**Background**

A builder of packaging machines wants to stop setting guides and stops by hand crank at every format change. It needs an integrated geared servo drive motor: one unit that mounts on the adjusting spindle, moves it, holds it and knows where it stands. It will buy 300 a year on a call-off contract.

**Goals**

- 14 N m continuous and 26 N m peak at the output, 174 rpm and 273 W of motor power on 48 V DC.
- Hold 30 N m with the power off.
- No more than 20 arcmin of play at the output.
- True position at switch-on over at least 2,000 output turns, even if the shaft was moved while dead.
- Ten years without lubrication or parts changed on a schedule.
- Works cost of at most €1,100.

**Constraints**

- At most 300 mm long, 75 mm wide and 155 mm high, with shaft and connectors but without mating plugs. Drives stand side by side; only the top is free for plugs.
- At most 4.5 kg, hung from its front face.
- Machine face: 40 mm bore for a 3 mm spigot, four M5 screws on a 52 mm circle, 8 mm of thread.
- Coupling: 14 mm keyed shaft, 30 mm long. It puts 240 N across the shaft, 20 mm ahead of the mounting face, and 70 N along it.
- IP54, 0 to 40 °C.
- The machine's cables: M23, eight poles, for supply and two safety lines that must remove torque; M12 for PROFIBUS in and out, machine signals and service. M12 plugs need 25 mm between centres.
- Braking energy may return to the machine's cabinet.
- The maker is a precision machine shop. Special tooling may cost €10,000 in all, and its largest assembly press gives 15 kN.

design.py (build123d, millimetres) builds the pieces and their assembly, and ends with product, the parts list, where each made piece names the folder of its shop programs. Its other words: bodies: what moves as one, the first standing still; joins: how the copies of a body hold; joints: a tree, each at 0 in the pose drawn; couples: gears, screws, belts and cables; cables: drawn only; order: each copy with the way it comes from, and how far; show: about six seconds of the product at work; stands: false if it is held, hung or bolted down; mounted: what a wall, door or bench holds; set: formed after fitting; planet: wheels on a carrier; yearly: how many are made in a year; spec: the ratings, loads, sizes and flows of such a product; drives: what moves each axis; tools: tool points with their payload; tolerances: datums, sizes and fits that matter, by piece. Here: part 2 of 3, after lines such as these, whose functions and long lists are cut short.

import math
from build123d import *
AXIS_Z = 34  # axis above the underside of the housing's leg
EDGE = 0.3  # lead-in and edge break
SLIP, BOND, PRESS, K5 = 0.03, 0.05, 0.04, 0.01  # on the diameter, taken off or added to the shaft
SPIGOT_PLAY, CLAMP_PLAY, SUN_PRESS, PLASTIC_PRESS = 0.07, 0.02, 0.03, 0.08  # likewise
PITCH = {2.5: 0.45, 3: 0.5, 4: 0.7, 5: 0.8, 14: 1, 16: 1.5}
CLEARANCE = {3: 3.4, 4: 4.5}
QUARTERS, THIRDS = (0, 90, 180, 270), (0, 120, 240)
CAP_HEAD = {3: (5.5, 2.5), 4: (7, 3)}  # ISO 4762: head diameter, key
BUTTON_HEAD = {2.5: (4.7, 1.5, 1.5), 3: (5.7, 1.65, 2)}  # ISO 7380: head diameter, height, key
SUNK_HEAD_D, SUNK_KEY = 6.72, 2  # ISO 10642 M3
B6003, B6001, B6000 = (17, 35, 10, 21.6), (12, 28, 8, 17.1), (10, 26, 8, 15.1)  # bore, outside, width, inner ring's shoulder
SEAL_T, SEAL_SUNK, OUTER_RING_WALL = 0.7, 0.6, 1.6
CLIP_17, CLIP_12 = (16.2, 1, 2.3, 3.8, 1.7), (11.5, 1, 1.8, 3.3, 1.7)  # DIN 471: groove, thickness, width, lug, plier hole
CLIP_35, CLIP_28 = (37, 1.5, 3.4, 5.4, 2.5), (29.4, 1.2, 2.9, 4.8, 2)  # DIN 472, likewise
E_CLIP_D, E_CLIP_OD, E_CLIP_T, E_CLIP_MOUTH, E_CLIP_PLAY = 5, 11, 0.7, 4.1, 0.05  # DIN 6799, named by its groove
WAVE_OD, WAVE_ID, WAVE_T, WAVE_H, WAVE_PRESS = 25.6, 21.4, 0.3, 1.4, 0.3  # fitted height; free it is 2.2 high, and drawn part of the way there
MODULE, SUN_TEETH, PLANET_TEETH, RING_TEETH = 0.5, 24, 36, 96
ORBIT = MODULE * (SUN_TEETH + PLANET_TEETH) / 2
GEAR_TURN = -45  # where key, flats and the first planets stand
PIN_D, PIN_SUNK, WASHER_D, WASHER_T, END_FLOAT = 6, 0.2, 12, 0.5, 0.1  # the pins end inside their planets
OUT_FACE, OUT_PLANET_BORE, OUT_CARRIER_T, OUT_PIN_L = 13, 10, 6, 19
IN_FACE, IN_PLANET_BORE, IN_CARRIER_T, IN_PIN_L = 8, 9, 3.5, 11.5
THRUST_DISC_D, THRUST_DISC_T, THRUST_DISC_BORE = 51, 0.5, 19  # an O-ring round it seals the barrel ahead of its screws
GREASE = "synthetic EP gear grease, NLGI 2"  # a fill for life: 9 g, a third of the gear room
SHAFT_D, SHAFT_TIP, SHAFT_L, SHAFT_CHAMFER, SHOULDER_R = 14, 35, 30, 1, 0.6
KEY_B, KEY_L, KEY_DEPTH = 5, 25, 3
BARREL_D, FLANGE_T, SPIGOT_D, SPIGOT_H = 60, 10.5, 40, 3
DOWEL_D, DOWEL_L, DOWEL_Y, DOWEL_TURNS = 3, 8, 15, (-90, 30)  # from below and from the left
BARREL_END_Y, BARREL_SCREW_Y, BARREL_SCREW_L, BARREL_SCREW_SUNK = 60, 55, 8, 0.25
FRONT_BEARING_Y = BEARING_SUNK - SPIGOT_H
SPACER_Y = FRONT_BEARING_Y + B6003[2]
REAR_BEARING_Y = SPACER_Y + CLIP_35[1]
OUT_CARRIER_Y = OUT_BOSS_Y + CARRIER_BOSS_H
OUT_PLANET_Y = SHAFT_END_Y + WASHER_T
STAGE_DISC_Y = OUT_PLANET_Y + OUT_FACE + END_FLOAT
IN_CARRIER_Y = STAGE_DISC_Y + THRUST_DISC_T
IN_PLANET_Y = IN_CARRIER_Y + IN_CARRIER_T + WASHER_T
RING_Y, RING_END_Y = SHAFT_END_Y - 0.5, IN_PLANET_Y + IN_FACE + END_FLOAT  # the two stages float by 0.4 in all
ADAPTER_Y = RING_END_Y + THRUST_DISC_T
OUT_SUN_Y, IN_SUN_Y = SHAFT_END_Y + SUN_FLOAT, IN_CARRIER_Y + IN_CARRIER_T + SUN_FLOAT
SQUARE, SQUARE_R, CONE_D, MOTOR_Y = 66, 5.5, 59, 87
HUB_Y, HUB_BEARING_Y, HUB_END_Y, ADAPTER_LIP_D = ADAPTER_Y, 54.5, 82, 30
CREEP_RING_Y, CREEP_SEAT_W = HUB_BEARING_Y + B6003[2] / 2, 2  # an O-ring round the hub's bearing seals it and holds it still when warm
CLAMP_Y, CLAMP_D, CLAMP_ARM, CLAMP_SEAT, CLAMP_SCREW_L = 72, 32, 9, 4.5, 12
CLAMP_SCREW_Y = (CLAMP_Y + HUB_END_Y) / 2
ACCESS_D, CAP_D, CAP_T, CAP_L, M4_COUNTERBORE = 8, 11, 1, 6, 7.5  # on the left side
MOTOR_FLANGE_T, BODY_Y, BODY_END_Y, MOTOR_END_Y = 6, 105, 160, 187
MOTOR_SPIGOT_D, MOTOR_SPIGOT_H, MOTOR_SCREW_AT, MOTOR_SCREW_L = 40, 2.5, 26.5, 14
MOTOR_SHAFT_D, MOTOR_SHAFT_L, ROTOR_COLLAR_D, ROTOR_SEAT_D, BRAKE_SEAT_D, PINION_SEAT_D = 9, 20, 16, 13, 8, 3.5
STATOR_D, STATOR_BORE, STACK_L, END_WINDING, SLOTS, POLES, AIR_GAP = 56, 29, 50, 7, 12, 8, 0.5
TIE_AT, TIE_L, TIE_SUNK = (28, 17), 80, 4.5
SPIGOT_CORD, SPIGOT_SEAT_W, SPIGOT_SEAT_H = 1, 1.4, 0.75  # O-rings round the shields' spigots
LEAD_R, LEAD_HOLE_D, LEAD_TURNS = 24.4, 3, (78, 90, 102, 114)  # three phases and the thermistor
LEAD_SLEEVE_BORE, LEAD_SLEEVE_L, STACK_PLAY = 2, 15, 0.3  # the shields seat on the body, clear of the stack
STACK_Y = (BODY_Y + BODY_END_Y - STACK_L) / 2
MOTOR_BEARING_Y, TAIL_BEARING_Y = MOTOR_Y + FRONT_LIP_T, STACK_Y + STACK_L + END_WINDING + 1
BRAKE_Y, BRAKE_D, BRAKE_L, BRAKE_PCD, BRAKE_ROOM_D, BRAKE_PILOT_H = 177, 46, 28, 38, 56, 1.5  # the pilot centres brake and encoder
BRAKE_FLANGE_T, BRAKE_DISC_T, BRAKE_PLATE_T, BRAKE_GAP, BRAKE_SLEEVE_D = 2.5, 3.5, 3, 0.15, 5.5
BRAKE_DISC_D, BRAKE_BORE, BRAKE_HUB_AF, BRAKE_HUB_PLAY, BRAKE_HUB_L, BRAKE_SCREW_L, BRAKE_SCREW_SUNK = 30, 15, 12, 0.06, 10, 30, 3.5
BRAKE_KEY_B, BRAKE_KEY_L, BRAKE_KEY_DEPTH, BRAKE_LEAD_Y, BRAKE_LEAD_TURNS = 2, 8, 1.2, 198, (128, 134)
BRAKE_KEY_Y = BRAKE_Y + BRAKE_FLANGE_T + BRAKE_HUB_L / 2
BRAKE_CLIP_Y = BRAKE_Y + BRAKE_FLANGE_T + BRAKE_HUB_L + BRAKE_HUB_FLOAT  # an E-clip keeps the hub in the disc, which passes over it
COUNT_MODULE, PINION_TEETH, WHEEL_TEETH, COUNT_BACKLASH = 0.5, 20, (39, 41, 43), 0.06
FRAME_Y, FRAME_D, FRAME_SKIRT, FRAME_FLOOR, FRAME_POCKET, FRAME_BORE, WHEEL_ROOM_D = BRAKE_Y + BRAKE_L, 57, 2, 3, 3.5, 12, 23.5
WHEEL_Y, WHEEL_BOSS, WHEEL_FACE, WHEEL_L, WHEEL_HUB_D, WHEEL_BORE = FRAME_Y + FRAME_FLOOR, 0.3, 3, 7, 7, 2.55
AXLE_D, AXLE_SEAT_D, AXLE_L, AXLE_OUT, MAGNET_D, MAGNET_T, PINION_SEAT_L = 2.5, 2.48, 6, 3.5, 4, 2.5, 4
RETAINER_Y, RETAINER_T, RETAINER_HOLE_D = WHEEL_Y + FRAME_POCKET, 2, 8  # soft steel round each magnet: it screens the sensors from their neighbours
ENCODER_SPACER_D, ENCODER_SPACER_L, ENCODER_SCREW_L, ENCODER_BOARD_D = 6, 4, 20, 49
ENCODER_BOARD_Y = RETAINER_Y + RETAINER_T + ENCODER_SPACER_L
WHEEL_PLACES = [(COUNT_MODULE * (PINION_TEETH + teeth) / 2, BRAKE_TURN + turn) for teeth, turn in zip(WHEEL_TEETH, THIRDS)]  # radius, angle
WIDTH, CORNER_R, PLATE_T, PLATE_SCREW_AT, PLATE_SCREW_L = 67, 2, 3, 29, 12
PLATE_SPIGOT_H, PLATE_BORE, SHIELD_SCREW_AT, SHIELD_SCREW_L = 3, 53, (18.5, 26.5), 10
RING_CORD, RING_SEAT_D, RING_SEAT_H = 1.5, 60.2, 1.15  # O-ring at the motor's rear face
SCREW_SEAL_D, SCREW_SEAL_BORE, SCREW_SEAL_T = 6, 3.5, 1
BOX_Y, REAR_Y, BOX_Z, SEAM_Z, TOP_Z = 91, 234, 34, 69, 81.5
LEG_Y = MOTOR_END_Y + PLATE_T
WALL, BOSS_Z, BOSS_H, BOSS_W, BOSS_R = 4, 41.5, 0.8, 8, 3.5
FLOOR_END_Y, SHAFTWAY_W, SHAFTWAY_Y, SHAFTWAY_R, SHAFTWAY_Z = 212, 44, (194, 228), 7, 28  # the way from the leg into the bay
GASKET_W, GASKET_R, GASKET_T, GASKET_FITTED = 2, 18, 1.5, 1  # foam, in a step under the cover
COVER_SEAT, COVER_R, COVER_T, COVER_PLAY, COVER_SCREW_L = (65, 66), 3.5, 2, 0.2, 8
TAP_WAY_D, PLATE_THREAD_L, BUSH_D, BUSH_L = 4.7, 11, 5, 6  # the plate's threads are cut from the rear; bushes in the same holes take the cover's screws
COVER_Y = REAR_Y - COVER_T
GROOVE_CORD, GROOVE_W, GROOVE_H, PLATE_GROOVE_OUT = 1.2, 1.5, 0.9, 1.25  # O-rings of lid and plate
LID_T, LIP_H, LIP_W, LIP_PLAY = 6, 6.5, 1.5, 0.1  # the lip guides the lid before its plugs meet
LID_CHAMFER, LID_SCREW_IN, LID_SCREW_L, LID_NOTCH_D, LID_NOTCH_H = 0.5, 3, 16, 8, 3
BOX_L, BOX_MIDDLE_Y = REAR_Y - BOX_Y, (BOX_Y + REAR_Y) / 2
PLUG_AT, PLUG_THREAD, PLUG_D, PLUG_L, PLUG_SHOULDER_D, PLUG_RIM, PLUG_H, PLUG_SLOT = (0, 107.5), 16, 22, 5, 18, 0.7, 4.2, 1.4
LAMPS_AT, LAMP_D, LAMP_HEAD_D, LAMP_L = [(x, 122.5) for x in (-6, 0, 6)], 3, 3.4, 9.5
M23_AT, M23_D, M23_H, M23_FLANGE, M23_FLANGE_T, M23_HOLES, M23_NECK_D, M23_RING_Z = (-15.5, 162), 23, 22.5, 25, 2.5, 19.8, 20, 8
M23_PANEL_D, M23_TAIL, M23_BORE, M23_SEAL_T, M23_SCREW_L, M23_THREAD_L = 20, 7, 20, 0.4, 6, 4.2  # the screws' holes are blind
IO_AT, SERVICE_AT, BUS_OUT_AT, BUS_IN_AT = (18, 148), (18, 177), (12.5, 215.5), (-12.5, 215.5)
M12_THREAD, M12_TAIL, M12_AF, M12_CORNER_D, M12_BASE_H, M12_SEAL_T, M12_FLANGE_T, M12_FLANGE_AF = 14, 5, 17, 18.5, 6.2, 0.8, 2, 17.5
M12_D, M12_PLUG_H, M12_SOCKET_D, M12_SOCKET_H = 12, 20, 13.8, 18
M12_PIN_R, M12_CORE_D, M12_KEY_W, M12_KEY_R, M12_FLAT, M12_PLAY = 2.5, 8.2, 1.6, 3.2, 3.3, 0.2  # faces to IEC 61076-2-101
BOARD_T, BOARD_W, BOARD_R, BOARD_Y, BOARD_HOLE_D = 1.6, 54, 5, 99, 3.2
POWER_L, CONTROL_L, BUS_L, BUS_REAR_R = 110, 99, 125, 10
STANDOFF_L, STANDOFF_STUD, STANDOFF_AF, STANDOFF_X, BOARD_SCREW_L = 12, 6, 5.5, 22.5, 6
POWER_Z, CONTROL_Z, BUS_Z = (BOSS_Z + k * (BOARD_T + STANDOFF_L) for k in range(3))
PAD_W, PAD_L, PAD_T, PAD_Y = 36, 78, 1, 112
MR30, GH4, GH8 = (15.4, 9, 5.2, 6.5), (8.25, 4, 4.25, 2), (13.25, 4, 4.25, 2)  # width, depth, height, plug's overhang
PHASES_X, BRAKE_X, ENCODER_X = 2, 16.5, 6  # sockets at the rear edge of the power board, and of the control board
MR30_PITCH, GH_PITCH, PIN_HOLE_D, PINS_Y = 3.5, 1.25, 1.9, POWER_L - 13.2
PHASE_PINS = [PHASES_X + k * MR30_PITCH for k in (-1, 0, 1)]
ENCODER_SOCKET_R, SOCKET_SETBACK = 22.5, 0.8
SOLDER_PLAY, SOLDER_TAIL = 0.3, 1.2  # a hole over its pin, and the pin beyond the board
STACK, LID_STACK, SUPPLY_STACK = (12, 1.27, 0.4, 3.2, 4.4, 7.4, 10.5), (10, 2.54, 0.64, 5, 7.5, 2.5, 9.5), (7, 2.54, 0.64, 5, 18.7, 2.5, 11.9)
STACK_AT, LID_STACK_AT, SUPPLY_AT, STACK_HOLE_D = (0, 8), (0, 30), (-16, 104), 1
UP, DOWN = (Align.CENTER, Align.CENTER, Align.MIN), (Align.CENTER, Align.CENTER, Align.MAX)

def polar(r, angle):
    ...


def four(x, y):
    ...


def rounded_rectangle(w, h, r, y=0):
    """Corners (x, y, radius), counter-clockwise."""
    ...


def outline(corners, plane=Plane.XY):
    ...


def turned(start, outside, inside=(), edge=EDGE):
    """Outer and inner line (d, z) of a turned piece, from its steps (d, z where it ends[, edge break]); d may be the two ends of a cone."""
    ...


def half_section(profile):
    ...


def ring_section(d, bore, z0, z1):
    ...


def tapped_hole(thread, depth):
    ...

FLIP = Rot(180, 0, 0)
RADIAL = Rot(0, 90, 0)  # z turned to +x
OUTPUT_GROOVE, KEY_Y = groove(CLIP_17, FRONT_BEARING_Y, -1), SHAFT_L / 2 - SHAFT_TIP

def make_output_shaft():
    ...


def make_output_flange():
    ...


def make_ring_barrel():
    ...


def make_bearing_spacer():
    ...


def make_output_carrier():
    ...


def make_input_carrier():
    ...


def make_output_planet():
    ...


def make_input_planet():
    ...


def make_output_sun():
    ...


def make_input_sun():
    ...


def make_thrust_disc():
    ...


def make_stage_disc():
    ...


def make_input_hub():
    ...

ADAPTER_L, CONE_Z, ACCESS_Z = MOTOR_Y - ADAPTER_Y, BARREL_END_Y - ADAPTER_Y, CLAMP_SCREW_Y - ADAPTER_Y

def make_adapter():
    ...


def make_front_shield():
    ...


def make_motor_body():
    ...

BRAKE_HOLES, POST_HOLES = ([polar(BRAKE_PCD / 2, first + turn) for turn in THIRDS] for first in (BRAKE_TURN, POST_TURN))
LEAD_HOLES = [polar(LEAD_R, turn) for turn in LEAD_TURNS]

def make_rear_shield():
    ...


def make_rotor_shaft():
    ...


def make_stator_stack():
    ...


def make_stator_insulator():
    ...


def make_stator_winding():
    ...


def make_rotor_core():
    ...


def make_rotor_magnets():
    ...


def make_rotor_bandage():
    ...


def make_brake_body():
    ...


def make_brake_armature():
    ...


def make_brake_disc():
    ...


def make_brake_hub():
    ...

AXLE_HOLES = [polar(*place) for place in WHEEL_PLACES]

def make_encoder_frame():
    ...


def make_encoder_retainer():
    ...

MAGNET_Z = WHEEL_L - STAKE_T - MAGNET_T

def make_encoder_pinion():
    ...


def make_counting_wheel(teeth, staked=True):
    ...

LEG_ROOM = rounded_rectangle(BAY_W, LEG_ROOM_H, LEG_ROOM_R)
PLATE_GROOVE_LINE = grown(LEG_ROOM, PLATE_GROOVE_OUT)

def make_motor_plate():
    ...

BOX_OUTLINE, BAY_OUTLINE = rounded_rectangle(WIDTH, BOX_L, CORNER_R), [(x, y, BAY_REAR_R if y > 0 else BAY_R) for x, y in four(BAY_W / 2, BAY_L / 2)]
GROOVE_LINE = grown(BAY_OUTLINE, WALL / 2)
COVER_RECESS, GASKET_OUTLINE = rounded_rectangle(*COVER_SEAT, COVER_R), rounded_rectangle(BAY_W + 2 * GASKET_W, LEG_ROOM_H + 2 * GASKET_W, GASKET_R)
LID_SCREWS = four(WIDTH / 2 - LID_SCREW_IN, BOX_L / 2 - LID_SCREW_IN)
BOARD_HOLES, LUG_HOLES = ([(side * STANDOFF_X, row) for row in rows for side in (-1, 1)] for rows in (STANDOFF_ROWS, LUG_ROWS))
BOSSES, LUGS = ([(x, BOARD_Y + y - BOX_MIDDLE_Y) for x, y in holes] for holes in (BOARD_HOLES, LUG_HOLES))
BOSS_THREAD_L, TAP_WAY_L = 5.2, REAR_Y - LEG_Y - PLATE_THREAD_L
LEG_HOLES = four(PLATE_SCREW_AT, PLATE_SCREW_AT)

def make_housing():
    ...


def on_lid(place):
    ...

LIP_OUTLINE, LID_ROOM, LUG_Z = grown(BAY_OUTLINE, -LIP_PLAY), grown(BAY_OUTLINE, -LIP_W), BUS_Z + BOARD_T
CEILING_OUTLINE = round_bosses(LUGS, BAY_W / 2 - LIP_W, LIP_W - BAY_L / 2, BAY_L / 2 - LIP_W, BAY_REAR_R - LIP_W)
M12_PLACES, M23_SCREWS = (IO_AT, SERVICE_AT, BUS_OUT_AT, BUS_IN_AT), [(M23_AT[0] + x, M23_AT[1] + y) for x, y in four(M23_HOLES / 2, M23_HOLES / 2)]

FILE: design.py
def make_lid():
    with BuildPart() as lid:
        extrude(outline(BOX_OUTLINE, Plane.XY.offset(SEAM_Z)), TOP_Z - SEAM_Z)
        extrude(outline(LIP_OUTLINE, Plane.XY.offset(SEAM_Z)), -LIP_H)
        levels = lid.edges().group_by(Axis.Z)
        chamfer(levels[-1] + levels[0], LID_CHAMFER)
        for corners, ceiling in ((LID_ROOM, LUG_Z), (CEILING_OUTLINE, TOP_Z - LID_T)):
            extrude(outline(corners, Plane.XY.offset(ceiling)), SEAM_Z - LIP_H - ceiling, mode=Mode.SUBTRACT)
        with Locations(*[Pos(x, y, LUG_Z) * FLIP for x, y in LUGS]):
            add(tapped_hole(3, BOSS_THREAD_L), mode=Mode.SUBTRACT)
        with Locations(*[(x, y, TOP_Z) for x, y in LID_SCREWS]):
            CounterBoreHole(CLEARANCE[3] / 2, LID_NOTCH_D / 2, LID_NOTCH_H)
        for d, places in ((PLUG_THREAD, [PLUG_AT]), (LAMP_D, LAMPS_AT), (M23_PANEL_D, [M23_AT]), (M12_THREAD, M12_PLACES)):
            with Locations(*[(*on_lid(place), TOP_Z) for place in places]):
                Hole(d / 2, LID_T)
        with Locations(*[(*on_lid(place), TOP_Z) for place in M23_SCREWS]):
            add(tapped_hole(2.5, M23_THREAD_L), mode=Mode.SUBTRACT)
    return lid.part


COVER_OUTLINE = rounded_rectangle(COVER_SEAT[0] - 2 * COVER_PLAY, COVER_SEAT[1] - 2 * COVER_PLAY, COVER_R)
PAD_OUTLINE = rounded_rectangle(PAD_W, PAD_L, CORNER_R)


def cut_sheet(corners, thickness, thread=None, screws_at=None, window=None):
    with BuildPart() as sheet:
        extrude(outline(corners), thickness)
        if window:
            extrude(outline(window), thickness, mode=Mode.SUBTRACT)
        if thread:
            with Locations(*four(screws_at, screws_at)):
                Hole(CLEARANCE[thread] / 2)
    return sheet.part


def make_rear_cover():
    return cut_sheet(COVER_OUTLINE, COVER_T, 3, PLATE_SCREW_AT)


def make_cover_gasket():
    return cut_sheet(GASKET_OUTLINE, GASKET_T, window=LEG_ROOM)


def make_thermal_pad():
    return cut_sheet(PAD_OUTLINE, PAD_T)


def board_outline(length, rear_r=1):
    """Origin in the middle of the front edge."""
    return [(x, y, BOARD_R if y == 0 else rear_r) for x, y, _ in rounded_rectangle(BOARD_W, length, 0, length / 2)]


def bare_board(corners, screws, holes=()):
    with BuildPart() as board:
        extrude(outline(corners), BOARD_T)
        with Locations(*screws):
            Hole(BOARD_HOLE_D / 2)
        for d in {d for _, _, d in holes}:
            with Locations(*[(x, y) for x, y, size in holes if size == d]):
                Hole(d / 2)
    return board.part


def stack_holes(size, place):
    return [(place[0] + pin.position.X, place[1] + pin.position.Y, STACK_HOLE_D) for pin in GridLocations(size[1], size[1], size[0], 2).local_locations]


def contact_holes(place, pins):
    """Under a connector of the lid, in the order of its contacts' numbers."""
    return [(place[0] + x, place[1] - BOARD_Y + y, d + SOLDER_PLAY) for x, y, d in pins]


def m12_pins(male):
    """Contacts 1 to 5. The key stands toward the rear, between 1 and 2; a socket's face is a plug's, mirrored."""
    return [(*polar(M12_PIN_R, 90 + (turn - 45) * (1 if male else -1)), 1) for turn in QUARTERS] + [(0, 0, 1)]


# Motor supply and its return, earth, spare; logic supply, its return, and the two lines of safe torque off
M23_PINS = [(*polar(5.5, turn), 2) for turn in (63, 117, 170, 10)] + [(*polar(5.8, turn), 1) for turn in (225, 255, 285, 315)]
M12_PORTS = [(IO_AT, True, "A", 25), (BUS_IN_AT, True, "B", 20), (SERVICE_AT, False, "A", 10), (BUS_OUT_AT, False, "B", 30)]  # place, male, coding, turn of the shell
POWER_OUTLINE, CONTROL_OUTLINE, BUS_OUTLINE = board_outline(POWER_L), board_outline(CONTROL_L), board_outline(BUS_L, BUS_REAR_R)


def make_power_board():
    return bare_board(POWER_OUTLINE, BOARD_HOLES, [(x, PINS_Y, PIN_HOLE_D) for x in PHASE_PINS] + stack_holes(SUPPLY_STACK, SUPPLY_AT))


def make_control_board():
    return bare_board(CONTROL_OUTLINE, BOARD_HOLES)


def make_bus_board():
    contacts = contact_holes(M23_AT, M23_PINS) + [hole for place, male, *_ in M12_PORTS for hole in contact_holes(place, m12_pins(male))]
    return bare_board(BUS_OUTLINE, LUG_HOLES, contacts + stack_holes(LID_STACK, LID_STACK_AT) + stack_holes(SUPPLY_STACK, SUPPLY_AT))


def make_encoder_board():
    with BuildPart() as board:
        Cylinder(ENCODER_BOARD_D / 2, BOARD_T, align=UP)
        with Locations(*POST_HOLES):
            Hole(BOARD_HOLE_D / 2)
    return board.part


# ---------------------------------------------------------------- bought parts
def hexagon(across_flats, z):
    with BuildSketch(Plane.XY.offset(z)) as sketch:
        RegularPolygon(across_flats / 2, 6, major_radius=False)
    return sketch.sketch


def screw_shank(d, length, end=0):
    return [(0.76 * d, -length), (d, 0.12 * d - length), (d, end)]


def make_cap_screw(d, length):
    head, key = CAP_HEAD[d]
    with BuildPart() as screw:
        revolve(half_section((screw_shank(d, length) + [(head, 0), (head, 0.9 * d), (head - 0.2 * d, d)], ())), Axis.Z)
        extrude(hexagon(key, d), -0.55 * d, mode=Mode.SUBTRACT)
    return screw.part


def make_button_screw(d, length):
    head, high, key = BUTTON_HEAD[d]
    with BuildPart() as screw:
        revolve(half_section((screw_shank(d, length) + [(head, 0), (head, high)], ())), Axis.Z)
        fillet(screw.edges().sort_by(Axis.Z)[-1], 0.85 * high)
        extrude(hexagon(key, high), -0.6 * high, mode=Mode.SUBTRACT)
    return screw.part


def make_barrel_screw():
    with BuildPart() as screw:
        revolve(half_section((screw_shank(3, BARREL_SCREW_L, (3 - SUNK_HEAD_D) / 2) + [(SUNK_HEAD_D, 0)], ())), Axis.Z)
        extrude(hexagon(SUNK_KEY, 0), -1.3, mode=Mode.SUBTRACT)
    return screw.part


def make_ring(d, bore, length, edge=0):
    """A washer, sleeve, pin or magnet."""
    with BuildPart() as ring:
        revolve(half_section(turned(0, [(d, length)], [(bore, length)] * (bore > 0), edge)), Axis.Z)
    return ring.part


def ball_track(bearing, play):
    bore, d, wide, _ = bearing
    with BuildPart() as track:
        with Locations((0, 0, wide / 2)):
            Torus((bore + d) / 4, 0.14 * (d - bore) + play)
    return track.part


def make_inner_ring(bearing):
    with BuildPart() as ring:
        revolve(half_section(turned(0, [(bearing[3], bearing[2], 0)], [(bearing[0], bearing[2])])), Axis.Z)
        add(ball_track(bearing, 0.02), mode=Mode.SUBTRACT)
    return ring.part


def make_outer_ring(bearing, sealed=False):
    """With the room of its balls; the faces between the rings are sunk."""
    _, d, wide, shoulder = bearing
    lip, sunk = d - 2 * OUTER_RING_WALL, SEAL_SUNK + SEAL_T * sealed
    with BuildPart() as ring:
        revolve(half_section(turned(0, [(d, wide)], [(lip, sunk, 0), (shoulder + 0.1, wide - sunk, 0), (lip, wide, 0)])), Axis.Z)
        add(ball_track(bearing, 0))
    return ring.part


def make_bearing_seals():
    with BuildPart() as seals:
        for z in (SEAL_SUNK, B6003[2] - SEAL_SUNK - SEAL_T):
            revolve(ring_section(B6003[1] - 2 * OUTER_RING_WALL, B6003[3] + 0.1, z, z + SEAL_T), Axis.Z)
    return seals.part


def make_needle_cage(bore, length):
    needle, middle = (bore - PIN_D) / 2, (bore + PIN_D) / 2
    with BuildPart() as cage:
        revolve(ring_section(middle + needle / 2, middle - needle / 2, 0.1, length - 0.1), Axis.Z)
        with Locations((0, 0, length / 2)), PolarLocations(middle / 2, 9):
            Cylinder(needle / 2 - 0.01, length - 2)
    return cage.part


def make_circlip(clip, outside):
    """On a shaft (outside = 1) or in a bore (-1), sprung into its groove, the gap at -y."""
    seat, thick, wide, lug, hole = clip
    r, eyes = seat / 2, seat / 2 + outside * (lug - hole)
    lugs = [polar(eyes, -90 + side * math.degrees(math.asin(2 * hole / eyes))) for side in (-1, 1)]
    with BuildPart() as ring:
        with BuildSketch():
            with Locations((0, outside * 0.2 * wide)):
                Circle(r + 0.8 * wide if outside > 0 else r + wide)
            if outside < 0:
                with Locations((0, -0.2 * wide)):
                    Circle(r - 0.8 * wide, mode=Mode.SUBTRACT)
            with Locations(*lugs):
                Circle(hole * 0.95)
                Circle(hole / 2, mode=Mode.SUBTRACT)
            Circle(r, mode=Mode.SUBTRACT if outside > 0 else Mode.INTERSECT)
            Rectangle(2.4 * hole, seat, align=(Align.CENTER, Align.MAX), mode=Mode.SUBTRACT)
        extrude(amount=thick)
    return ring.part


def make_e_clip():
    """The mouth at -y."""
    with BuildPart() as clip:
        with BuildSketch():
            Circle(E_CLIP_OD / 2)
            Circle(E_CLIP_D / 2, mode=Mode.SUBTRACT)
            Rectangle(E_CLIP_MOUTH, E_CLIP_OD, align=(Align.CENTER, Align.MAX), mode=Mode.SUBTRACT)
        extrude(amount=E_CLIP_T)
    return clip.part


def make_wave_washer():
    wave = (WAVE_H + WAVE_PRESS - WAVE_T) / 2
    rims = [Edge.make_spline([(*polar(d / 2, turn), wave + wave * math.cos(math.radians(3 * turn))) for turn in range(0, 360, 10)], periodic=True) for d in (WAVE_ID, WAVE_OD)]
    with BuildPart() as washer:
        extrude(Face.make_surface_from_curves(*rims), WAVE_T, dir=(0, 0, 1))
    return washer.part


def make_key(wide, length):
    with BuildPart() as key:
        with BuildSketch():
            SlotOverall(length, wide)
        extrude(amount=wide)
        chamfer(key.edges().group_by(Axis.Z)[0] + key.edges().group_by(Axis.Z)[-1], 0.06 * wide)
    return key.part


def make_access_cap():
    with BuildPart() as cap:
        ribs = [step for z in range(-CAP_L, 0, 2) for step in (((ACCESS_D - 0.6, ACCESS_D + PLASTIC_PRESS), z + 1), (ACCESS_D + PLASTIC_PRESS, z + 1.5, 0), (ACCESS_D - 0.6, z + 2, 0))]
        revolve(half_section(turned(-CAP_L, [*ribs, (CAP_D, CAP_T)])), Axis.Z)  # its barbs are drawn as squeezed
        Cylinder(ACCESS_D / 2 - CAP_T, CAP_L, align=DOWN, mode=Mode.SUBTRACT)
    return cap.part


def make_o_ring(bore, cord):
    with BuildPart() as ring:
        Torus((bore + cord) / 2, cord / 2)
    return ring.part


def make_groove_seal(line):
    path = outline(line).faces()[0].outer_wire()
    with BuildPart() as seal:
        with BuildSketch(Plane(path @ 0, z_dir=path % 0)):
            Circle(GROOVE_CORD / 2)
        sweep(path=path)
    return seal.part


def make_access_plug():
    rim = RING_SEAT_H + PLUG_RIM
    crown = PLUG_H - rim
    ball = (PLUG_D**2 / 4 + crown**2) / (2 * crown)
    with BuildPart() as plug:
        revolve(half_section(turned(-PLUG_L, [(PLUG_THREAD, 0, 0.8), (PLUG_SHOULDER_D, RING_SEAT_H, 0), (PLUG_D, rim, 0)])), Axis.Z)
        with BuildSketch(Plane.XZ):
            with BuildLine():
                Polyline((0, PLUG_H), (0, rim), (PLUG_D / 2, rim))
                RadiusArc((0, PLUG_H), (PLUG_D / 2, rim), ball)
            make_face()
        revolve(axis=Axis.Z)
        with Locations(Pos(0, 0, PLUG_H + PLUG_D / 2 - crown - 0.4) * Rot(90, 0, 0)):
            Cylinder(PLUG_D / 2, PLUG_SLOT, mode=Mode.SUBTRACT)  # coin slot
    return plug.part


def make_light_pipe():
    with BuildPart() as pipe:
        revolve(half_section(turned(-LAMP_L, [(LAMP_D + PRESS, 0), (LAMP_HEAD_D, 0.5, 0)])), Axis.Z)
        fillet(pipe.edges().sort_by(Axis.Z)[-1], 0.4)
    return pipe.part


def thread_ridges(d, z0, count):
    """The flanks of a 1 mm coupling thread"""
    return [point for k in range(count) for point in ((d, z0 + k + 0.05), (d - 0.2, z0 + k + 0.5), (d, z0 + k + 0.95))]


M23_INSERT_Z, CONTACTS_END = M23_H - 11, BUS_Z - SOLDER_TAIL - TOP_Z


def make_m23_shell():
    body = [(M23_NECK_D, M23_FLANGE_T), (M23_NECK_D, M23_RING_Z - 1), (M23_D - 0.5, M23_RING_Z - 1), (M23_D - 0.5, M23_RING_Z), (M23_NECK_D, M23_RING_Z),
            (M23_NECK_D, M23_RING_Z + RING_CORD), (M23_D, M23_RING_Z + RING_CORD), *thread_ridges(M23_D, M23_H - 8, 6), (M23_D - 1, M23_H - 1.5), (M23_D - 1, M23_H)]
    with BuildPart() as shell:
        extrude(outline(rounded_rectangle(M23_FLANGE, M23_FLANGE, 2.5), Plane.XY.offset(M23_SEAL_T)), M23_FLANGE_T - M23_SEAL_T)
        revolve(half_section((body, ())), Axis.Z)
        with Locations((0, 0, M23_FLANGE_T)):
            Cylinder(M23_PANEL_D / 2 - 0.1, M23_FLANGE_T + M23_TAIL, align=DOWN)
        with Locations((0, 0, M23_H)):
            CounterBoreHole(M23_BORE / 2 - 1.5, M23_BORE / 2, M23_H - M23_INSERT_Z, M23_H + M23_TAIL)
        with Locations(*four(M23_HOLES / 2, M23_HOLES / 2)):
            Hole(1.35)
    return shell.part


def make_m23_seals():
    with BuildPart() as seals:
        extrude(outline(rounded_rectangle(M23_FLANGE, M23_FLANGE, 2.5)), M23_SEAL_T)  # drawn as squeezed
        Hole(M23_PANEL_D / 2)
        with Locations(*four(M23_HOLES / 2, M23_HOLES / 2)):
            Hole(1.35)
        with Locations((0, 0, M23_RING_Z + RING_CORD / 2)):
            Torus((M23_NECK_D + RING_CORD) / 2 + 0.01, RING_CORD / 2 - 0.01)
    return seals.part


def make_m23_insert():
    with BuildPart() as insert:
        revolve(half_section(turned(-M23_TAIL, [(M23_BORE - 3, M23_INSERT_Z), (M23_BORE, M23_H - 1.5)], edge=0)), Axis.Z)
        with Locations((0, 0, M23_INSERT_Z + 1)):
            Cylinder(M23_BORE / 2 - 0.7, M23_H, align=UP, mode=Mode.SUBTRACT)
        for x, y, d in M23_PINS:
            with Locations((x, y)):
                Hole(d / 2)
    return insert.part


def make_contacts(pins, low, high):
    with BuildPart() as contacts:
        for x, y, d in pins:
            with Locations((x, y, low)):
                Cylinder(d / 2, high - low, align=UP)
        ends = contacts.edges().group_by(Axis.Z)
        chamfer(ends[0] + ends[-1], EDGE)
    return contacts.part


M12_FLANGE_Z = M12_BASE_H + M12_SEAL_T
M12_NECK_Z, M12_BORE = M12_FLANGE_Z + M12_FLANGE_T, 10


def make_m12_shell(male):
    barrel = [(M12_D, M12_NECK_Z), *thread_ridges(M12_D, M12_NECK_Z + 1, 9), (M12_D - 1, M12_PLUG_H)] if male else turned(M12_NECK_Z, [(M12_SOCKET_D, M12_SOCKET_H)])[0]
    with BuildPart() as shell:
        extrude(hexagon(M12_AF, 0), M12_BASE_H)
        with Locations((0, 0, M12_FLANGE_Z)):
            Box(M12_CORNER_D + 1, M12_FLANGE_AF, M12_FLANGE_T, align=UP)  # a round flange with two flats
        revolve(half_section(turned(0, [(M12_CORNER_D, M12_BASE_H), (M12_THREAD, M12_FLANGE_Z), (M12_CORNER_D, M12_NECK_Z)])), Axis.Z, mode=Mode.INTERSECT)
        revolve(ring_section(M12_THREAD + 2.4, M12_THREAD, 0, M12_SEAL_T), Axis.Z, mode=Mode.SUBTRACT)  # seat of the panel seal
        revolve(half_section(turned(-M12_TAIL, [(M12_THREAD, M12_NECK_Z - 1, 0.5)])), Axis.Z)
        revolve(half_section((barrel, ())), Axis.Z)
        with Locations((0, 0, M12_PLUG_H)):
            Hole(M12_BORE / 2, M12_PLUG_H + M12_TAIL)
            if not male:
                Hole(M12_D / 2, M12_PLUG_H - M12_NECK_Z - 1)
    return shell.part


def make_m12_insert(male, coding):
    """A: a rib in the plug's collar runs in a slot of the socket's core. B: the rib is on the core, which has a flat as well."""
    steps = [(M12_BORE, M12_PLUG_H)] if male else [(M12_BORE, M12_NECK_Z + 1), (M12_D, M12_SOCKET_H - 0.6)]
    floor, top, play, side = M12_NECK_Z + 2, steps[-1][1], M12_PLAY * male, 1 if male else -1
    with BuildSketch(Plane.XY.offset(floor)) as core:  # the socket's core, or its room in the plug
        Circle((M12_CORE_D + play) / 2)
        if coding == "A":
            with Locations((0, M12_KEY_R + play)):
                Rectangle(M12_KEY_W - play, M12_D, align=(Align.CENTER, Align.MIN), mode=Mode.SUBTRACT)
        else:
            Rectangle(M12_KEY_W + play, M12_BORE / 2 - M12_PLAY + play, align=(Align.CENTER, Align.MIN))
            with Locations((side * (M12_FLAT + play + M12_D / 2), 0)):
                Rectangle(M12_D, M12_D, mode=Mode.SUBTRACT)
    with BuildPart() as insert:
        revolve(half_section(turned(-M12_TAIL, steps, edge=0)), Axis.Z)
        if not male:
            revolve(ring_section(M12_D - 1, 0, floor, top), Axis.Z, mode=Mode.SUBTRACT)
        extrude(core.sketch, top - floor, mode=Mode.SUBTRACT if male else Mode.ADD)
        with Locations(*[pin[:2] for pin in m12_pins(male)]):
            Hole(0.5)
    return insert.part


def make_m12_seals():
    with BuildPart() as seals:
        revolve(ring_section(M12_THREAD + 1.6, M12_THREAD, -0.2, M12_SEAL_T), Axis.Z)  # squeezed by a fifth
        revolve(ring_section(M12_AF - 0.4, M12_THREAD, M12_BASE_H, M12_FLANGE_Z), Axis.Z)
    return seals.part


def make_standoff():
    with BuildPart() as standoff:
        extrude(hexagon(STANDOFF_AF, 0), STANDOFF_L)
        revolve(half_section((screw_shank(3, STANDOFF_STUD), ())), Axis.Z)
        with Locations((0, 0, STANDOFF_L)):
            Hole(1.5, STANDOFF_STUD)
    return standoff.part


def plug_nose(size, grip=0):
    """Seen from the socket's back; one corner is cut off as a key."""
    wide, high = size[0] / 2 - 0.8 + grip, size[2] - 0.6
    with BuildSketch(Plane.XZ) as nose:
        Polygon((-wide, 0.6), (wide, 0.6), (wide, high - 1), (wide - 1, high), (-wide, high), align=None)
    return nose.sketch


def make_socket(size):
    """Side entry: the mouth lies on y = 0 and faces +y."""
    with BuildPart() as socket:
        Box(*size[:3], align=(Align.CENTER, Align.MAX, Align.MIN))
        extrude(plug_nose(size), 0.75 * size[1], dir=(0, -1, 0), mode=Mode.SUBTRACT)
    return socket.part


def make_plug(size):
    with BuildPart() as plug:
        with Locations((0, 0, 0.3)):
            Box(size[0] - 1, size[3], size[2] - 0.3, align=(Align.CENTER, Align.MIN, Align.MIN))
        extrude(plug_nose(size, PRESS / 2), 0.75 * size[1], dir=(0, -1, 0))
    return plug.part


def make_stack_socket(size, tails=False):
    columns, pitch, pin, wide, high, *_ = size
    with BuildPart() as socket:
        Box(columns * pitch, wide, high, align=UP)
        with Locations((0, 0, 1)), GridLocations(pitch, pitch, columns, 2):
            Box(1.25 * pin, 1.25 * pin, high, align=UP, mode=Mode.SUBTRACT)
        if tails:
            with GridLocations(pitch, pitch, columns, 2):
                Box(pin, pin, BOARD_T + SOLDER_TAIL, align=DOWN)
    return socket.part


def make_stack_header(size, tails=False):
    columns, pitch, pin, wide, _, high, reach = size
    with BuildPart() as header:
        Box(columns * pitch, wide, high, align=DOWN)
        with Locations((0, 0, -reach)), GridLocations(pitch, pitch, columns, 2):
            Box(pin, pin, reach + (BOARD_T + SOLDER_TAIL) * tails, align=UP)
    return header.part


# ---------------------------------------------------------------- assembly
AXIS = Location(Plane((0, 0, AXIS_Z), x_dir=(-1, 0, 0), z_dir=(0, 1, 0)))


def on_axis(station, turn=0, r=0):
    return AXIS * Rot(0, 0, turn) * Pos(r, 0, station)


def beside_axis(places, station):
    return [AXIS * Pos(x, y, station) for x, y in places]


def at_level(x, station, level):
    return Pos(x, station, AXIS_Z + level)


def planets(station):
    return [on_axis(station, GEAR_TURN + turn, ORBIT) for turn in THIRDS]


def in_mesh(turn, driver_teeth, teeth):
    """How a wheel is turned to mesh with a driver whose tooth stands at turn = 0."""
    return Rot(0, 0, 180 + (0.5 + turn * driver_teeth / 360 % 1) * 360 / teeth)


def on_board(place, level):
    return at_level(place[0], BOARD_Y + place[1], level)


BEARINGS_6003 = [on_axis(y) for y in (FRONT_BEARING_Y, REAR_BEARING_Y)]
WHEELS = [on_axis(WHEEL_Y, turn, r) * in_mesh(turn, PINION_TEETH, teeth) for (r, turn), teeth in zip(WHEEL_PLACES, WHEEL_TEETH)]
M23_PLACE = at_level(*M23_AT, TOP_Z)
M12_MALE, M12_FEMALE = ([at_level(*place, TOP_Z) * Rot(0, 0, turn) for place, male, _, turn in M12_PORTS if male == kind] for kind in (True, False))
IO_PLACE, BUS_IN_PLACE, SERVICE_PLACE, BUS_OUT_PLACE = (at_level(*place, TOP_Z) for place, *_ in M12_PORTS)  # the inserts are turned to the board once the shells are tight
PHASES_PLACE = at_level(PHASES_X, BOARD_Y + POWER_L, POWER_Z + BOARD_T)
BRAKE_PLACE = at_level(BRAKE_X, BOARD_Y + POWER_L - SOCKET_SETBACK, POWER_Z + BOARD_T)
ENCODER_PLACE = at_level(ENCODER_X, BOARD_Y + CONTROL_L - SOCKET_SETBACK, CONTROL_Z + BOARD_T)
SENSOR_PLACE = AXIS * Pos(0, ENCODER_SOCKET_R, ENCODER_BOARD_Y + BOARD_T)

if __name__ == "__main__":
    out_planet, in_planet = make_output_planet(), make_input_planet()
    planet_spin = in_mesh(0, SUN_TEETH, PLANET_TEETH)
    wheel_39, wheel_41, wheel_43 = (make_counting_wheel(teeth) for teeth in WHEEL_TEETH)
    thrust_washer, magnet, standoff = make_ring(WASHER_D, PIN_D + 0.05, WASHER_T), make_ring(MAGNET_D, 0, MAGNET_T, 0.2), make_standoff()
    clip_17, clip_35, board_screw = make_circlip(CLIP_17, 1), make_circlip(CLIP_35, -1), make_button_screw(3, BOARD_SCREW_L)
    m12_pin_set, m12_socket_set = make_contacts(m12_pins(True), CONTACTS_END, M12_PLUG_H - 2), make_contacts(m12_pins(False), CONTACTS_END, M12_NECK_Z + 3)
    assembly = Compound(children=[
        on_axis(0) * make_output_flange(),  # Output flange-1
        on_axis(0, GEAR_TURN) * make_output_shaft(),  # Output shaft-1
        on_axis(KEY_Y, GEAR_TURN, SHAFT_D / 2 - KEY_DEPTH) * RADIAL * make_key(KEY_B, KEY_L),  # Output key-1
        *[place * make_outer_ring(B6003, sealed=True) for place in BEARINGS_6003],  # Gearhead bearing outer ring
        *[place * make_inner_ring(B6003) for place in BEARINGS_6003],  # Gearhead bearing inner ring
        *[place * make_bearing_seals() for place in BEARINGS_6003],  # Gearhead bearing seals
        on_axis(HUB_BEARING_Y) * make_outer_ring(B6003, sealed=True),  # Hub bearing outer ring-1
        on_axis(HUB_BEARING_Y) * make_inner_ring(B6003),  # Hub bearing inner ring-1
        on_axis(HUB_BEARING_Y) * make_bearing_seals(),  # Hub bearing seals-1
        on_axis(CREEP_RING_Y) * make_o_ring(B6003[1], RING_CORD),  # Bearing O-ring-1
        on_axis(SPACER_Y) * make_bearing_spacer(),  # Bearing spacer-1
        *[on_axis(y - CLIP_17[1], 45) * clip_17 for y in (FRONT_BEARING_Y, HUB_BEARING_Y)],  # Shaft circlip 17
        *[on_axis(y) * clip_35 for y in (SPACER_Y, HUB_BEARING_Y + B6003[2])],  # Bore circlip 35
        on_axis(FLANGE_T) * make_ring_barrel(),  # Ring barrel-1
        *[on_axis(DOWEL_Y, turn, BARREL_D / 2 - DOWEL_L) * RADIAL * make_ring(DOWEL_D, 0, DOWEL_L, EDGE) for turn in DOWEL_TURNS],  # Flange dowel
        on_axis(OUT_CARRIER_Y, GEAR_TURN) * make_output_carrier(),  # Output carrier-1
        *[place * make_ring(PIN_D, 0, OUT_PIN_L, EDGE) for place in planets(OUT_CARRIER_Y + PIN_SUNK)],  # Output pin
        *[place * planet_spin * out_planet for place in planets(OUT_PLANET_Y)],  # Output planet
        *[place * make_needle_cage(OUT_PLANET_BORE, OUT_FACE) for place in planets(OUT_PLANET_Y)],  # Output needle cage
        on_axis(OUT_SUN_Y, GEAR_TURN) * make_output_sun(),  # Output sun-1
        on_axis(STAGE_DISC_Y) * make_stage_disc(),  # Stage disc-1
        on_axis(IN_CARRIER_Y, GEAR_TURN) * make_input_carrier(),  # Input carrier-1
        *[place * make_ring(PIN_D, 0, IN_PIN_L, EDGE) for place in planets(IN_CARRIER_Y + PIN_SUNK)],  # Input pin
        *[place * planet_spin * in_planet for place in planets(IN_PLANET_Y)],  # Input planet
        *[place * make_needle_cage(IN_PLANET_BORE, IN_FACE) for place in planets(IN_PLANET_Y)],  # Input needle cage
        *[place * thrust_washer for y in (OUT_PLANET_Y, IN_PLANET_Y) for place in planets(y - WASHER_T)],  # Thrust washer
        on_axis(RING_END_Y) * make_thrust_disc(),  # Thrust disc-1

        on_axis(RING_END_Y + SPIGOT_SEAT_H / 2) * make_o_ring(THRUST_DISC_D, SPIGOT_CORD),  # Barrel O-ring-1
        on_axis(IN_SUN_Y) * make_input_sun(),  # Input sun-1
        on_axis(HUB_Y) * make_input_hub(),  # Input hub-1
        AXIS * Pos(CLAMP_SEAT, CLAMP_ARM, CLAMP_SCREW_Y) * RADIAL * make_cap_screw(4, CLAMP_SCREW_L),  # Clamp screw-1
        on_axis(ADAPTER_Y) * make_adapter(),  # Adapter-1
        AXIS * Pos(SQUARE / 2, CLAMP_ARM, ADAPTER_Y + ACCESS_Z) * RADIAL * make_access_cap(),  # Access cap-1
        *[on_axis(BARREL_SCREW_Y, turn, BARREL_D / 2 - BARREL_SCREW_SUNK) * RADIAL * make_barrel_screw() for turn in QUARTERS],  # Barrel screw
        on_axis(MOTOR_Y) * make_front_shield(),  # Front shield-1
        on_axis(BODY_Y) * make_motor_body(),  # Motor body-1
        on_axis(BODY_END_Y) * make_rear_shield(),  # Rear shield-1
        *[place * make_ring(LEAD_HOLE_D + PRESS, LEAD_SLEEVE_BORE, LEAD_SLEEVE_L) for place in beside_axis(LEAD_HOLES, STACK_Y + STACK_L + END_WINDING)],  # Lead sleeve
        on_axis(MOTOR_Y - SPIGOT_SEAT_H / 2) * make_o_ring(MOTOR_SPIGOT_D, SPIGOT_CORD),  # Flange O-ring-1
        *[on_axis(y) * make_o_ring(STATOR_D, SPIGOT_CORD) for y in (BODY_Y + SPIGOT_SEAT_H / 2, BODY_END_Y - SPIGOT_SEAT_H / 2)],  # Body O-ring
        *[place * make_cap_screw(4, MOTOR_SCREW_L) for place in beside_axis(four(MOTOR_SCREW_AT, MOTOR_SCREW_AT), MOTOR_Y + MOTOR_FLANGE_T)],  # Motor screw
        *[place * FLIP * make_cap_screw(4, TIE_L) for place in beside_axis(four(*TIE_AT), MOTOR_Y + TIE_SUNK)],  # Tie screw
        on_axis(STACK_Y) * make_stator_stack(),  # Stator stack-1
        on_axis(STACK_Y) * make_stator_winding(),  # Stator winding-1
        *[place * make_stator_insulator() for place in (on_axis(STACK_Y) * FLIP, on_axis(STACK_Y + STACK_L))],  # Stator insulator
        on_axis(MOTOR_Y) * make_rotor_shaft(),  # Rotor shaft-1
        on_axis(STACK_Y) * make_rotor_core(),  # Rotor core-1
        on_axis(STACK_Y) * make_rotor_magnets(),  # Rotor magnets-1
        on_axis(STACK_Y) * make_rotor_bandage(),  # Rotor bandage-1
        on_axis(MOTOR_BEARING_Y) * make_outer_ring(B6001),  # Front bearing outer ring-1
        on_axis(MOTOR_BEARING_Y) * make_inner_ring(B6001),  # Front bearing inner ring-1
        on_axis(MOTOR_BEARING_Y - CLIP_12[1]) * make_circlip(CLIP_12, 1),  # Shaft circlip 12-1
        on_axis(MOTOR_BEARING_Y + B6001[2]) * make_circlip(CLIP_28, -1),  # Bore circlip 28-1
        on_axis(TAIL_BEARING_Y) * make_outer_ring(B6000),  # Rear bearing outer ring-1
        on_axis(TAIL_BEARING_Y) * make_inner_ring(B6000),  # Rear bearing inner ring-1
        on_axis(TAIL_BEARING_Y + B6000[2] - WAVE_PRESS / 2) * make_wave_washer(),  # Wave washer-1
        on_axis(BRAKE_Y) * make_brake_body(),  # Brake body-1
        on_axis(BRAKE_Y) * make_brake_armature(),  # Brake armature-1
        on_axis(BRAKE_Y) * make_brake_disc(),  # Brake disc-1
        on_axis(BRAKE_Y + BRAKE_FLANGE_T) * make_brake_hub(),  # Brake hub-1
        on_axis(BRAKE_CLIP_Y) * make_e_clip(),  # Brake hub clip-1
        on_axis(BRAKE_KEY_Y, 0, BRAKE_SEAT_D / 2 - BRAKE_KEY_DEPTH) * RADIAL * make_key(BRAKE_KEY_B, BRAKE_KEY_L),  # Brake key-1
        *[place * make_cap_screw(3, BRAKE_SCREW_L) for place in beside_axis(BRAKE_HOLES, FRAME_Y - BRAKE_SCREW_SUNK)],  # Brake screw
        on_axis(FRAME_Y) * make_encoder_frame(),  # Encoder frame-1
        *[place * make_ring(AXLE_D, 0, AXLE_L, 0.2) for place in beside_axis(AXLE_HOLES, WHEEL_Y + AXLE_OUT - AXLE_L)],  # Wheel axle
        on_axis(WHEEL_Y) * make_encoder_pinion(),  # Encoder pinion-1
        WHEELS[0] * wheel_39,  # Counting wheel 39-1
        WHEELS[1] * wheel_41,  # Counting wheel 41-1
        WHEELS[2] * wheel_43,  # Counting wheel 43-1
        *[place * magnet for place in (*[wheel * Pos(0, 0, MAGNET_Z) for wheel in WHEELS], on_axis(WHEEL_Y + WHEEL_L - MAGNET_T))],  # Encoder magnet
        on_axis(RETAINER_Y) * make_encoder_retainer(),  # Encoder retainer-1
        *[place * make_ring(ENCODER_SPACER_D, BOARD_HOLE_D, ENCODER_SPACER_L, 0.15) for place in beside_axis(POST_HOLES, RETAINER_Y + RETAINER_T)],  # Encoder spacer
        on_axis(ENCODER_BOARD_Y) * make_encoder_board(),  # Encoder board-1
        *[place * make_cap_screw(3, ENCODER_SCREW_L) for place in beside_axis(POST_HOLES, ENCODER_BOARD_Y + BOARD_T)],  # Encoder screw
        on_axis(MOTOR_END_Y - RING_SEAT_H / 2) * make_o_ring(BRAKE_ROOM_D, RING_CORD),  # Motor O-ring-1
        on_axis(MOTOR_END_Y) * make_motor_plate(),  # Motor plate-1
        *[place * make_ring(SCREW_SEAL_D, SCREW_SEAL_BORE, SCREW_SEAL_T) for place in beside_axis(four(*SHIELD_SCREW_AT), LEG_Y)],  # Screw seal
        *[place * make_cap_screw(3, SHIELD_SCREW_L) for place in beside_axis(four(*SHIELD_SCREW_AT), LEG_Y + SCREW_SEAL_T)],  # Shield screw
        on_axis(LEG_Y - GROOVE_H / 2) * make_groove_seal(PLATE_GROOVE_LINE),  # Plate O-ring-1
        *[place * FLIP * make_cap_screw(4, PLATE_SCREW_L) for place in beside_axis(LEG_HOLES, MOTOR_END_Y)],  # Plate screw
        at_level(0, BOX_MIDDLE_Y, 0) * make_housing(),  # Housing-1
        *[place * make_ring(BUSH_D, 3, BUSH_L, EDGE) for place in beside_axis(LEG_HOLES, COVER_Y - BUSH_L)],  # Cover bush
        on_axis(COVER_Y - GASKET_T) * make_cover_gasket(),  # Cover gasket-1
        on_axis(COVER_Y) * make_rear_cover(),  # Rear cover-1
        *[place * make_button_screw(3, COVER_SCREW_L) for place in beside_axis(LEG_HOLES, REAR_Y)],  # Cover screw
        at_level(0, PAD_Y + PAD_L / 2, BOSS_Z - BOSS_H) * make_thermal_pad(),  # Thermal pad-1
        at_level(0, BOARD_Y, POWER_Z) * make_power_board(),  # Power board-1
        at_level(0, BOARD_Y, CONTROL_Z) * make_control_board(),  # Control board-1
        at_level(0, BOARD_Y, BUS_Z) * make_bus_board(),  # Bus board-1
        *[on_board(place, POWER_Z + BOARD_T) * standoff for place in BOARD_HOLES],  # Standoff
        *[place * board_screw for place in [on_board(hole, CONTROL_Z + BOARD_T) for hole in BOARD_HOLES] + [on_board(hole, BUS_Z) * FLIP for hole in LUG_HOLES]],  # Board screw
        on_board(STACK_AT, POWER_Z + BOARD_T) * make_stack_socket(STACK),  # Stack socket-1
        on_board(STACK_AT, CONTROL_Z) * make_stack_header(STACK),  # Stack header-1
        on_board(LID_STACK_AT, CONTROL_Z + BOARD_T) * make_stack_socket(LID_STACK),  # Signal socket-1
        on_board(LID_STACK_AT, BUS_Z) * make_stack_header(LID_STACK, tails=True),  # Signal header-1
        on_board(SUPPLY_AT, POWER_Z + BOARD_T) * make_stack_socket(SUPPLY_STACK, tails=True),  # Supply socket-1
        on_board(SUPPLY_AT, BUS_Z) * make_stack_header(SUPPLY_STACK, tails=True),  # Supply plug-1
        PHASES_PLACE * make_socket(MR30),  # Phase socket-1
        PHASES_PLACE * make_plug(MR30),  # Phase plug-1
        BRAKE_PLACE * make_socket(GH4),  # Four-way socket-1
        BRAKE_PLACE * make_plug(GH4),  # Four-way plug-1
        *[place * make_socket(GH8) for place in (ENCODER_PLACE, SENSOR_PLACE)],  # Eight-way socket
        *[place * make_plug(GH8) for place in (ENCODER_PLACE, SENSOR_PLACE)],  # Eight-way plug
        at_level(0, BOX_MIDDLE_Y, SEAM_Z - GROOVE_H / 2) * make_groove_seal(GROOVE_LINE),  # Lid O-ring-1
        at_level(0, BOX_MIDDLE_Y, 0) * make_lid(),  # Lid-1
        *[at_level(x, BOX_MIDDLE_Y + y, TOP_Z - LID_NOTCH_H) * make_cap_screw(3, LID_SCREW_L) for x, y in LID_SCREWS],  # Lid screw
        at_level(*PLUG_AT, TOP_Z) * make_access_plug(),  # Access plug-1
        at_level(*PLUG_AT, TOP_Z + RING_SEAT_H / 2) * make_o_ring(PLUG_SHOULDER_D, RING_CORD),  # Plug O-ring-1
        *[at_level(*place, TOP_Z) * make_light_pipe() for place in LAMPS_AT],  # Light pipe
        M23_PLACE * make_m23_shell(),  # M23 shell-1
        M23_PLACE * make_m23_insert(),  # M23 insert-1
        M23_PLACE * make_contacts(M23_PINS, CONTACTS_END, M23_H - 2.5),  # M23 contacts-1
        M23_PLACE * make_m23_seals(),  # M23 seals-1
        *[at_level(*place, TOP_Z + M23_FLANGE_T) * make_button_screw(2.5, M23_SCREW_L) for place in M23_SCREWS],  # M23 screw
        M12_MALE[0] * make_m12_shell(True),  # M12 male shell-1
        IO_PLACE * make_m12_insert(True, "A"),  # M12 male insert-1
        IO_PLACE * m12_pin_set,  # M12 male contacts-1
        M12_MALE[0] * make_m12_seals(),  # M12 male seals-1
        M12_FEMALE[0] * make_m12_shell(False),  # M12 female shell-1
        SERVICE_PLACE * make_m12_insert(False, "A"),  # M12 female insert-1
        SERVICE_PLACE * m12_socket_set,  # M12 female contacts-1
        M12_FEMALE[0] * make_m12_seals(),  # M12 female seals-1
        M12_MALE[1] * make_m12_shell(True),  # M12 bus male shell-1
        BUS_IN_PLACE * make_m12_insert(True, "B"),  # M12 bus male insert-1
        BUS_IN_PLACE * m12_pin_set,  # M12 bus male contacts-1
        M12_MALE[1] * make_m12_seals(),  # M12 bus male seals-1
        M12_FEMALE[1] * make_m12_shell(False),  # M12 bus female shell-1
        BUS_OUT_PLACE * make_m12_insert(False, "B"),  # M12 bus female insert-1
        BUS_OUT_PLACE * m12_socket_set,  # M12 bus female contacts-1
        M12_FEMALE[1] * make_m12_seals(),  # M12 bus female seals-1
    ])


def made(folder, material, finish):
    return {"folder": folder, "material": material, "finish": finish}


def bought(name, material, finish, grams, **more):
    return {"bought": name, "material": material, "finish": finish, "grams": grams, **more}


def thread(male, d, start, end):
    return {"male": male, "d": d, "pitch": PITCH[d], "from": start, "to": end}


def fit(size, d, z, x=0, y=0):
    return {"at": [x, y, z], "d": d, "size": size}


def copies(piece, *numbers):
    return [f"{piece}-{n}" for n in numbers]


def first(piece, count):
    return copies(piece, *range(1, count + 1))


def hinge(name, on, place):
    return {"name": name, "type": "hinge", "on": on, "moves": name, "at": list(place.position), "axis": [0, 1, 0]}


def bearing_6003(n, name="Gearhead"):
    return [f"{name} bearing {part}-{n}" for part in ("outer ring", "inner ring", "seals")]


def outward(turn):
    x, z = polar(1, turn)
    return [-x, 0, z]


def put(names, way=None, travel=None, **more):
    return {"put": [names] if isinstance(names, str) else names, **({"from": way, "travel": travel} if way else {}), **more}


def lead(d, colour, *points):
    """Through (x, station, level, direction)."""
    return {"d": d, "finish": f"{colour} plastic", "through": [["frame", [x, y, AXIS_Z + z], list(way)] for x, y, z, way in points]}


def poles(place, size, pitch, count):
    """Where the leads leave the back of a plug, from left to right."""
    ends = [(place * Pos((k - (count - 1) / 2) * pitch, size[3], size[2] / 2)).position for k in range(count)]
    return sorted((end.X, end.Y, end.Z - AXIS_Z) for end in ends)


def u_turn(end, level):
    """Rearward on a level, and round into the back of a plug."""
    x, y, r = end[0], end[1] + 1, abs(end[2] - level) / 2
    return [(x, y, level, REAR), (x, y + r, (level + end[2]) / 2, ABOVE if end[2] > level else BELOW), (x, y, end[2], FRONT), (*end, FRONT)]


def motor_lead(d, colour, turn, end, aside=0):
    x, z = polar(LEAD_R, 180 - turn)
    return lead(d, colour, (x + aside, STACK_Y + STACK_L + END_WINDING, z, REAR), (x + aside, LEG_Y, z, REAR), (x + aside, FRAME_Y - FRAME_SKIRT, UNDER_BOARD_Z, REAR),
                *u_turn(end, UNDER_BOARD_Z))


def brake_lead(colour, turn, end):
    x, z = polar(BRAKE_D / 2, 180 - turn)
    return lead(SIGNAL_D, colour, (x, BRAKE_LEAD_Y, z, (x, 0, z)), (end[0], BRAKE_LEAD_Y + 1, SHAFTWAY_Z - 3, (0, 1, 2)), *u_turn(end, UNDER_BOARD_Z))


def encoder_lead(start, end):
    return lead(SIGNAL_D, "grey", (*start, ABOVE), (start[0], SHAFTWAY_Y[1] - 2, BOSS_Z - 2, ABOVE),
                ((start[0] + end[0]) / 2, SHAFTWAY_Y[1] - 9, end[2], FRONT), (*end, FRONT))


ALUMINIUM, STEEL, GEAR_STEEL = "aluminium 6061-T6", "alloy steel 42CrMo4", "case-hardening steel 16MnCr5"
BLACK_ANODISED, MATT_ANODISED = "#2b2b29 anodised aluminium", "#9b9b99 matt anodised aluminium"
MOTOR = "frameless torque motor 56 x 50, bore 13, 0.6 N m, 48 V 8 A, with thermistor"
BRAKE = "spring-applied brake 1.5 N m, 24 V 8 W, for a hexagon hub 12, 46 x 28, flange"
BEARING_6003, HUB_BEARING = "deep groove ball bearing 6003-2RS C3, 17 x 35 x 10", "deep groove ball bearing 6003-2RZ C3, non-contact seals, 17 x 35 x 10"
M23 = "M23 flange connector, 8 pins, solder tails, 30 A, IP67"
M12 = {f"M12 {port}{kind}": f"M12 panel connector, {coding}-coded, 5 {contacts}, positionable, solder tails, 60 V 4 A, IP67"
       for port, coding in (("", "A"), ("bus ", "B")) for kind, contacts in (("male", "pins"), ("female", "sockets"))}
CONNECTOR_PARTS = ("shell", "insert", "contacts", "seals")
FRONT, REAR, ABOVE, BELOW, LEFT = [0, -1, 0], [0, 1, 0], [0, 0, 1], [0, 0, -1], [-1, 0, 0]
BOARD_SOCKETS = {  # each with the side that it stands on
    "Power board": [(name, ABOVE) for name in ("Supply socket-1", "Phase socket-1", "Stack socket-1", "Four-way socket-1")],
    "Control board": [("Stack header-1", BELOW), ("Signal socket-1", ABOVE), ("Eight-way socket-1", ABOVE)],
    "Bus board": [("Signal header-1", BELOW), ("Supply plug-1", BELOW)],
    "Encoder board": [("Eight-way socket-2", REAR)],
}
PLUGS = ["Phase plug-1", "Four-way plug-1", *first("Eight-way plug", 2)]
WHEEL_NAMES = [f"Counting wheel {teeth}" for teeth in WHEEL_TEETH]
PHASE_D, SIGNAL_D = 1.8, 0.9  # leads of 1 and 0.14 mm2
UNDER_BOARD_Z = 33  # the level on which they run
BRAKE_POLES = poles(BRAKE_PLACE, GH4, GH_PITCH, 4)


def board_group(board):
    return {"group": board, "steps": [put(f"{board}-1")] + [put(name, side, 15) for name, side in BOARD_SOCKETS[board]]}


def stage(name, washers, grams):
    """Needles and teeth are packed with grease as they go in."""
    return [put(copies("Thrust washer", *washers), REAR, 50), put(first(f"{name} needle cage", 3), REAR, 50, grease=f"1 g of {GREASE}"),
            put(first(f"{name} planet", 3), REAR, 50, grease=f"{grams} g of {GREASE}")]


product = {
    "name": "Integrated geared servo drive",
    "yearly": 300,
    "pieces": {
        "Output flange": made("output_flange", ALUMINIUM, "aluminium"),
        "Output shaft": made("output_shaft", STEEL, "bright steel"),
        "Bearing spacer": made("bearing_spacer", "free-cutting steel 11SMnPb30", "steel"),
        "Ring barrel": made("ring_barrel", STEEL, "blackened steel"),
        "Output carrier": made("output_carrier", STEEL, "steel"),
        "Input carrier": made("input_carrier", STEEL, "steel"),
        "Output planet": made("output_planet", GEAR_STEEL, "steel"),
        "Input planet": made("input_planet", GEAR_STEEL, "steel"),
        "Output sun": made("output_sun", GEAR_STEEL, "steel"),
        "Input sun": made("input_sun", GEAR_STEEL, "steel"),
        "Thrust disc": made("thrust_disc", "spring steel", "steel"),
        "Stage disc": made("stage_disc", "spring steel", "steel"),
        "Input hub": made("input_hub", STEEL, "steel"),
        "Adapter": made("adapter", ALUMINIUM, "aluminium"),
        "Front shield": made("front_shield", ALUMINIUM, MATT_ANODISED),
        "Motor body": made("motor_body", "aluminium 6063-T6", BLACK_ANODISED),
        "Rear shield": made("rear_shield", ALUMINIUM, MATT_ANODISED),
        "Rotor shaft": made("rotor_shaft", STEEL, "bright steel"),
        "Encoder frame": made("encoder_frame", ALUMINIUM, "aluminium"),
        "Encoder retainer": made("encoder_retainer", "steel DC01", "zinc steel"),
        "Encoder pinion": made("encoder_pinion", "brass C360", "brass"),
        **{name: made(name.lower().replace(" ", "_"), "acetal (POM)", "white plastic") | {"set": True} for name in WHEEL_NAMES},
        "Motor plate": made("motor_plate", ALUMINIUM, BLACK_ANODISED),
        "Housing": made("housing", ALUMINIUM, BLACK_ANODISED),
        "Lid": made("lid", ALUMINIUM, BLACK_ANODISED),
        "Rear cover": made("rear_cover", "aluminium 5052-H32", BLACK_ANODISED),
        "Cover gasket": made("cover_gasket", "foam", "black rubber"),
        "Thermal pad": made("thermal_pad", "silicone", "light blue rubber"),
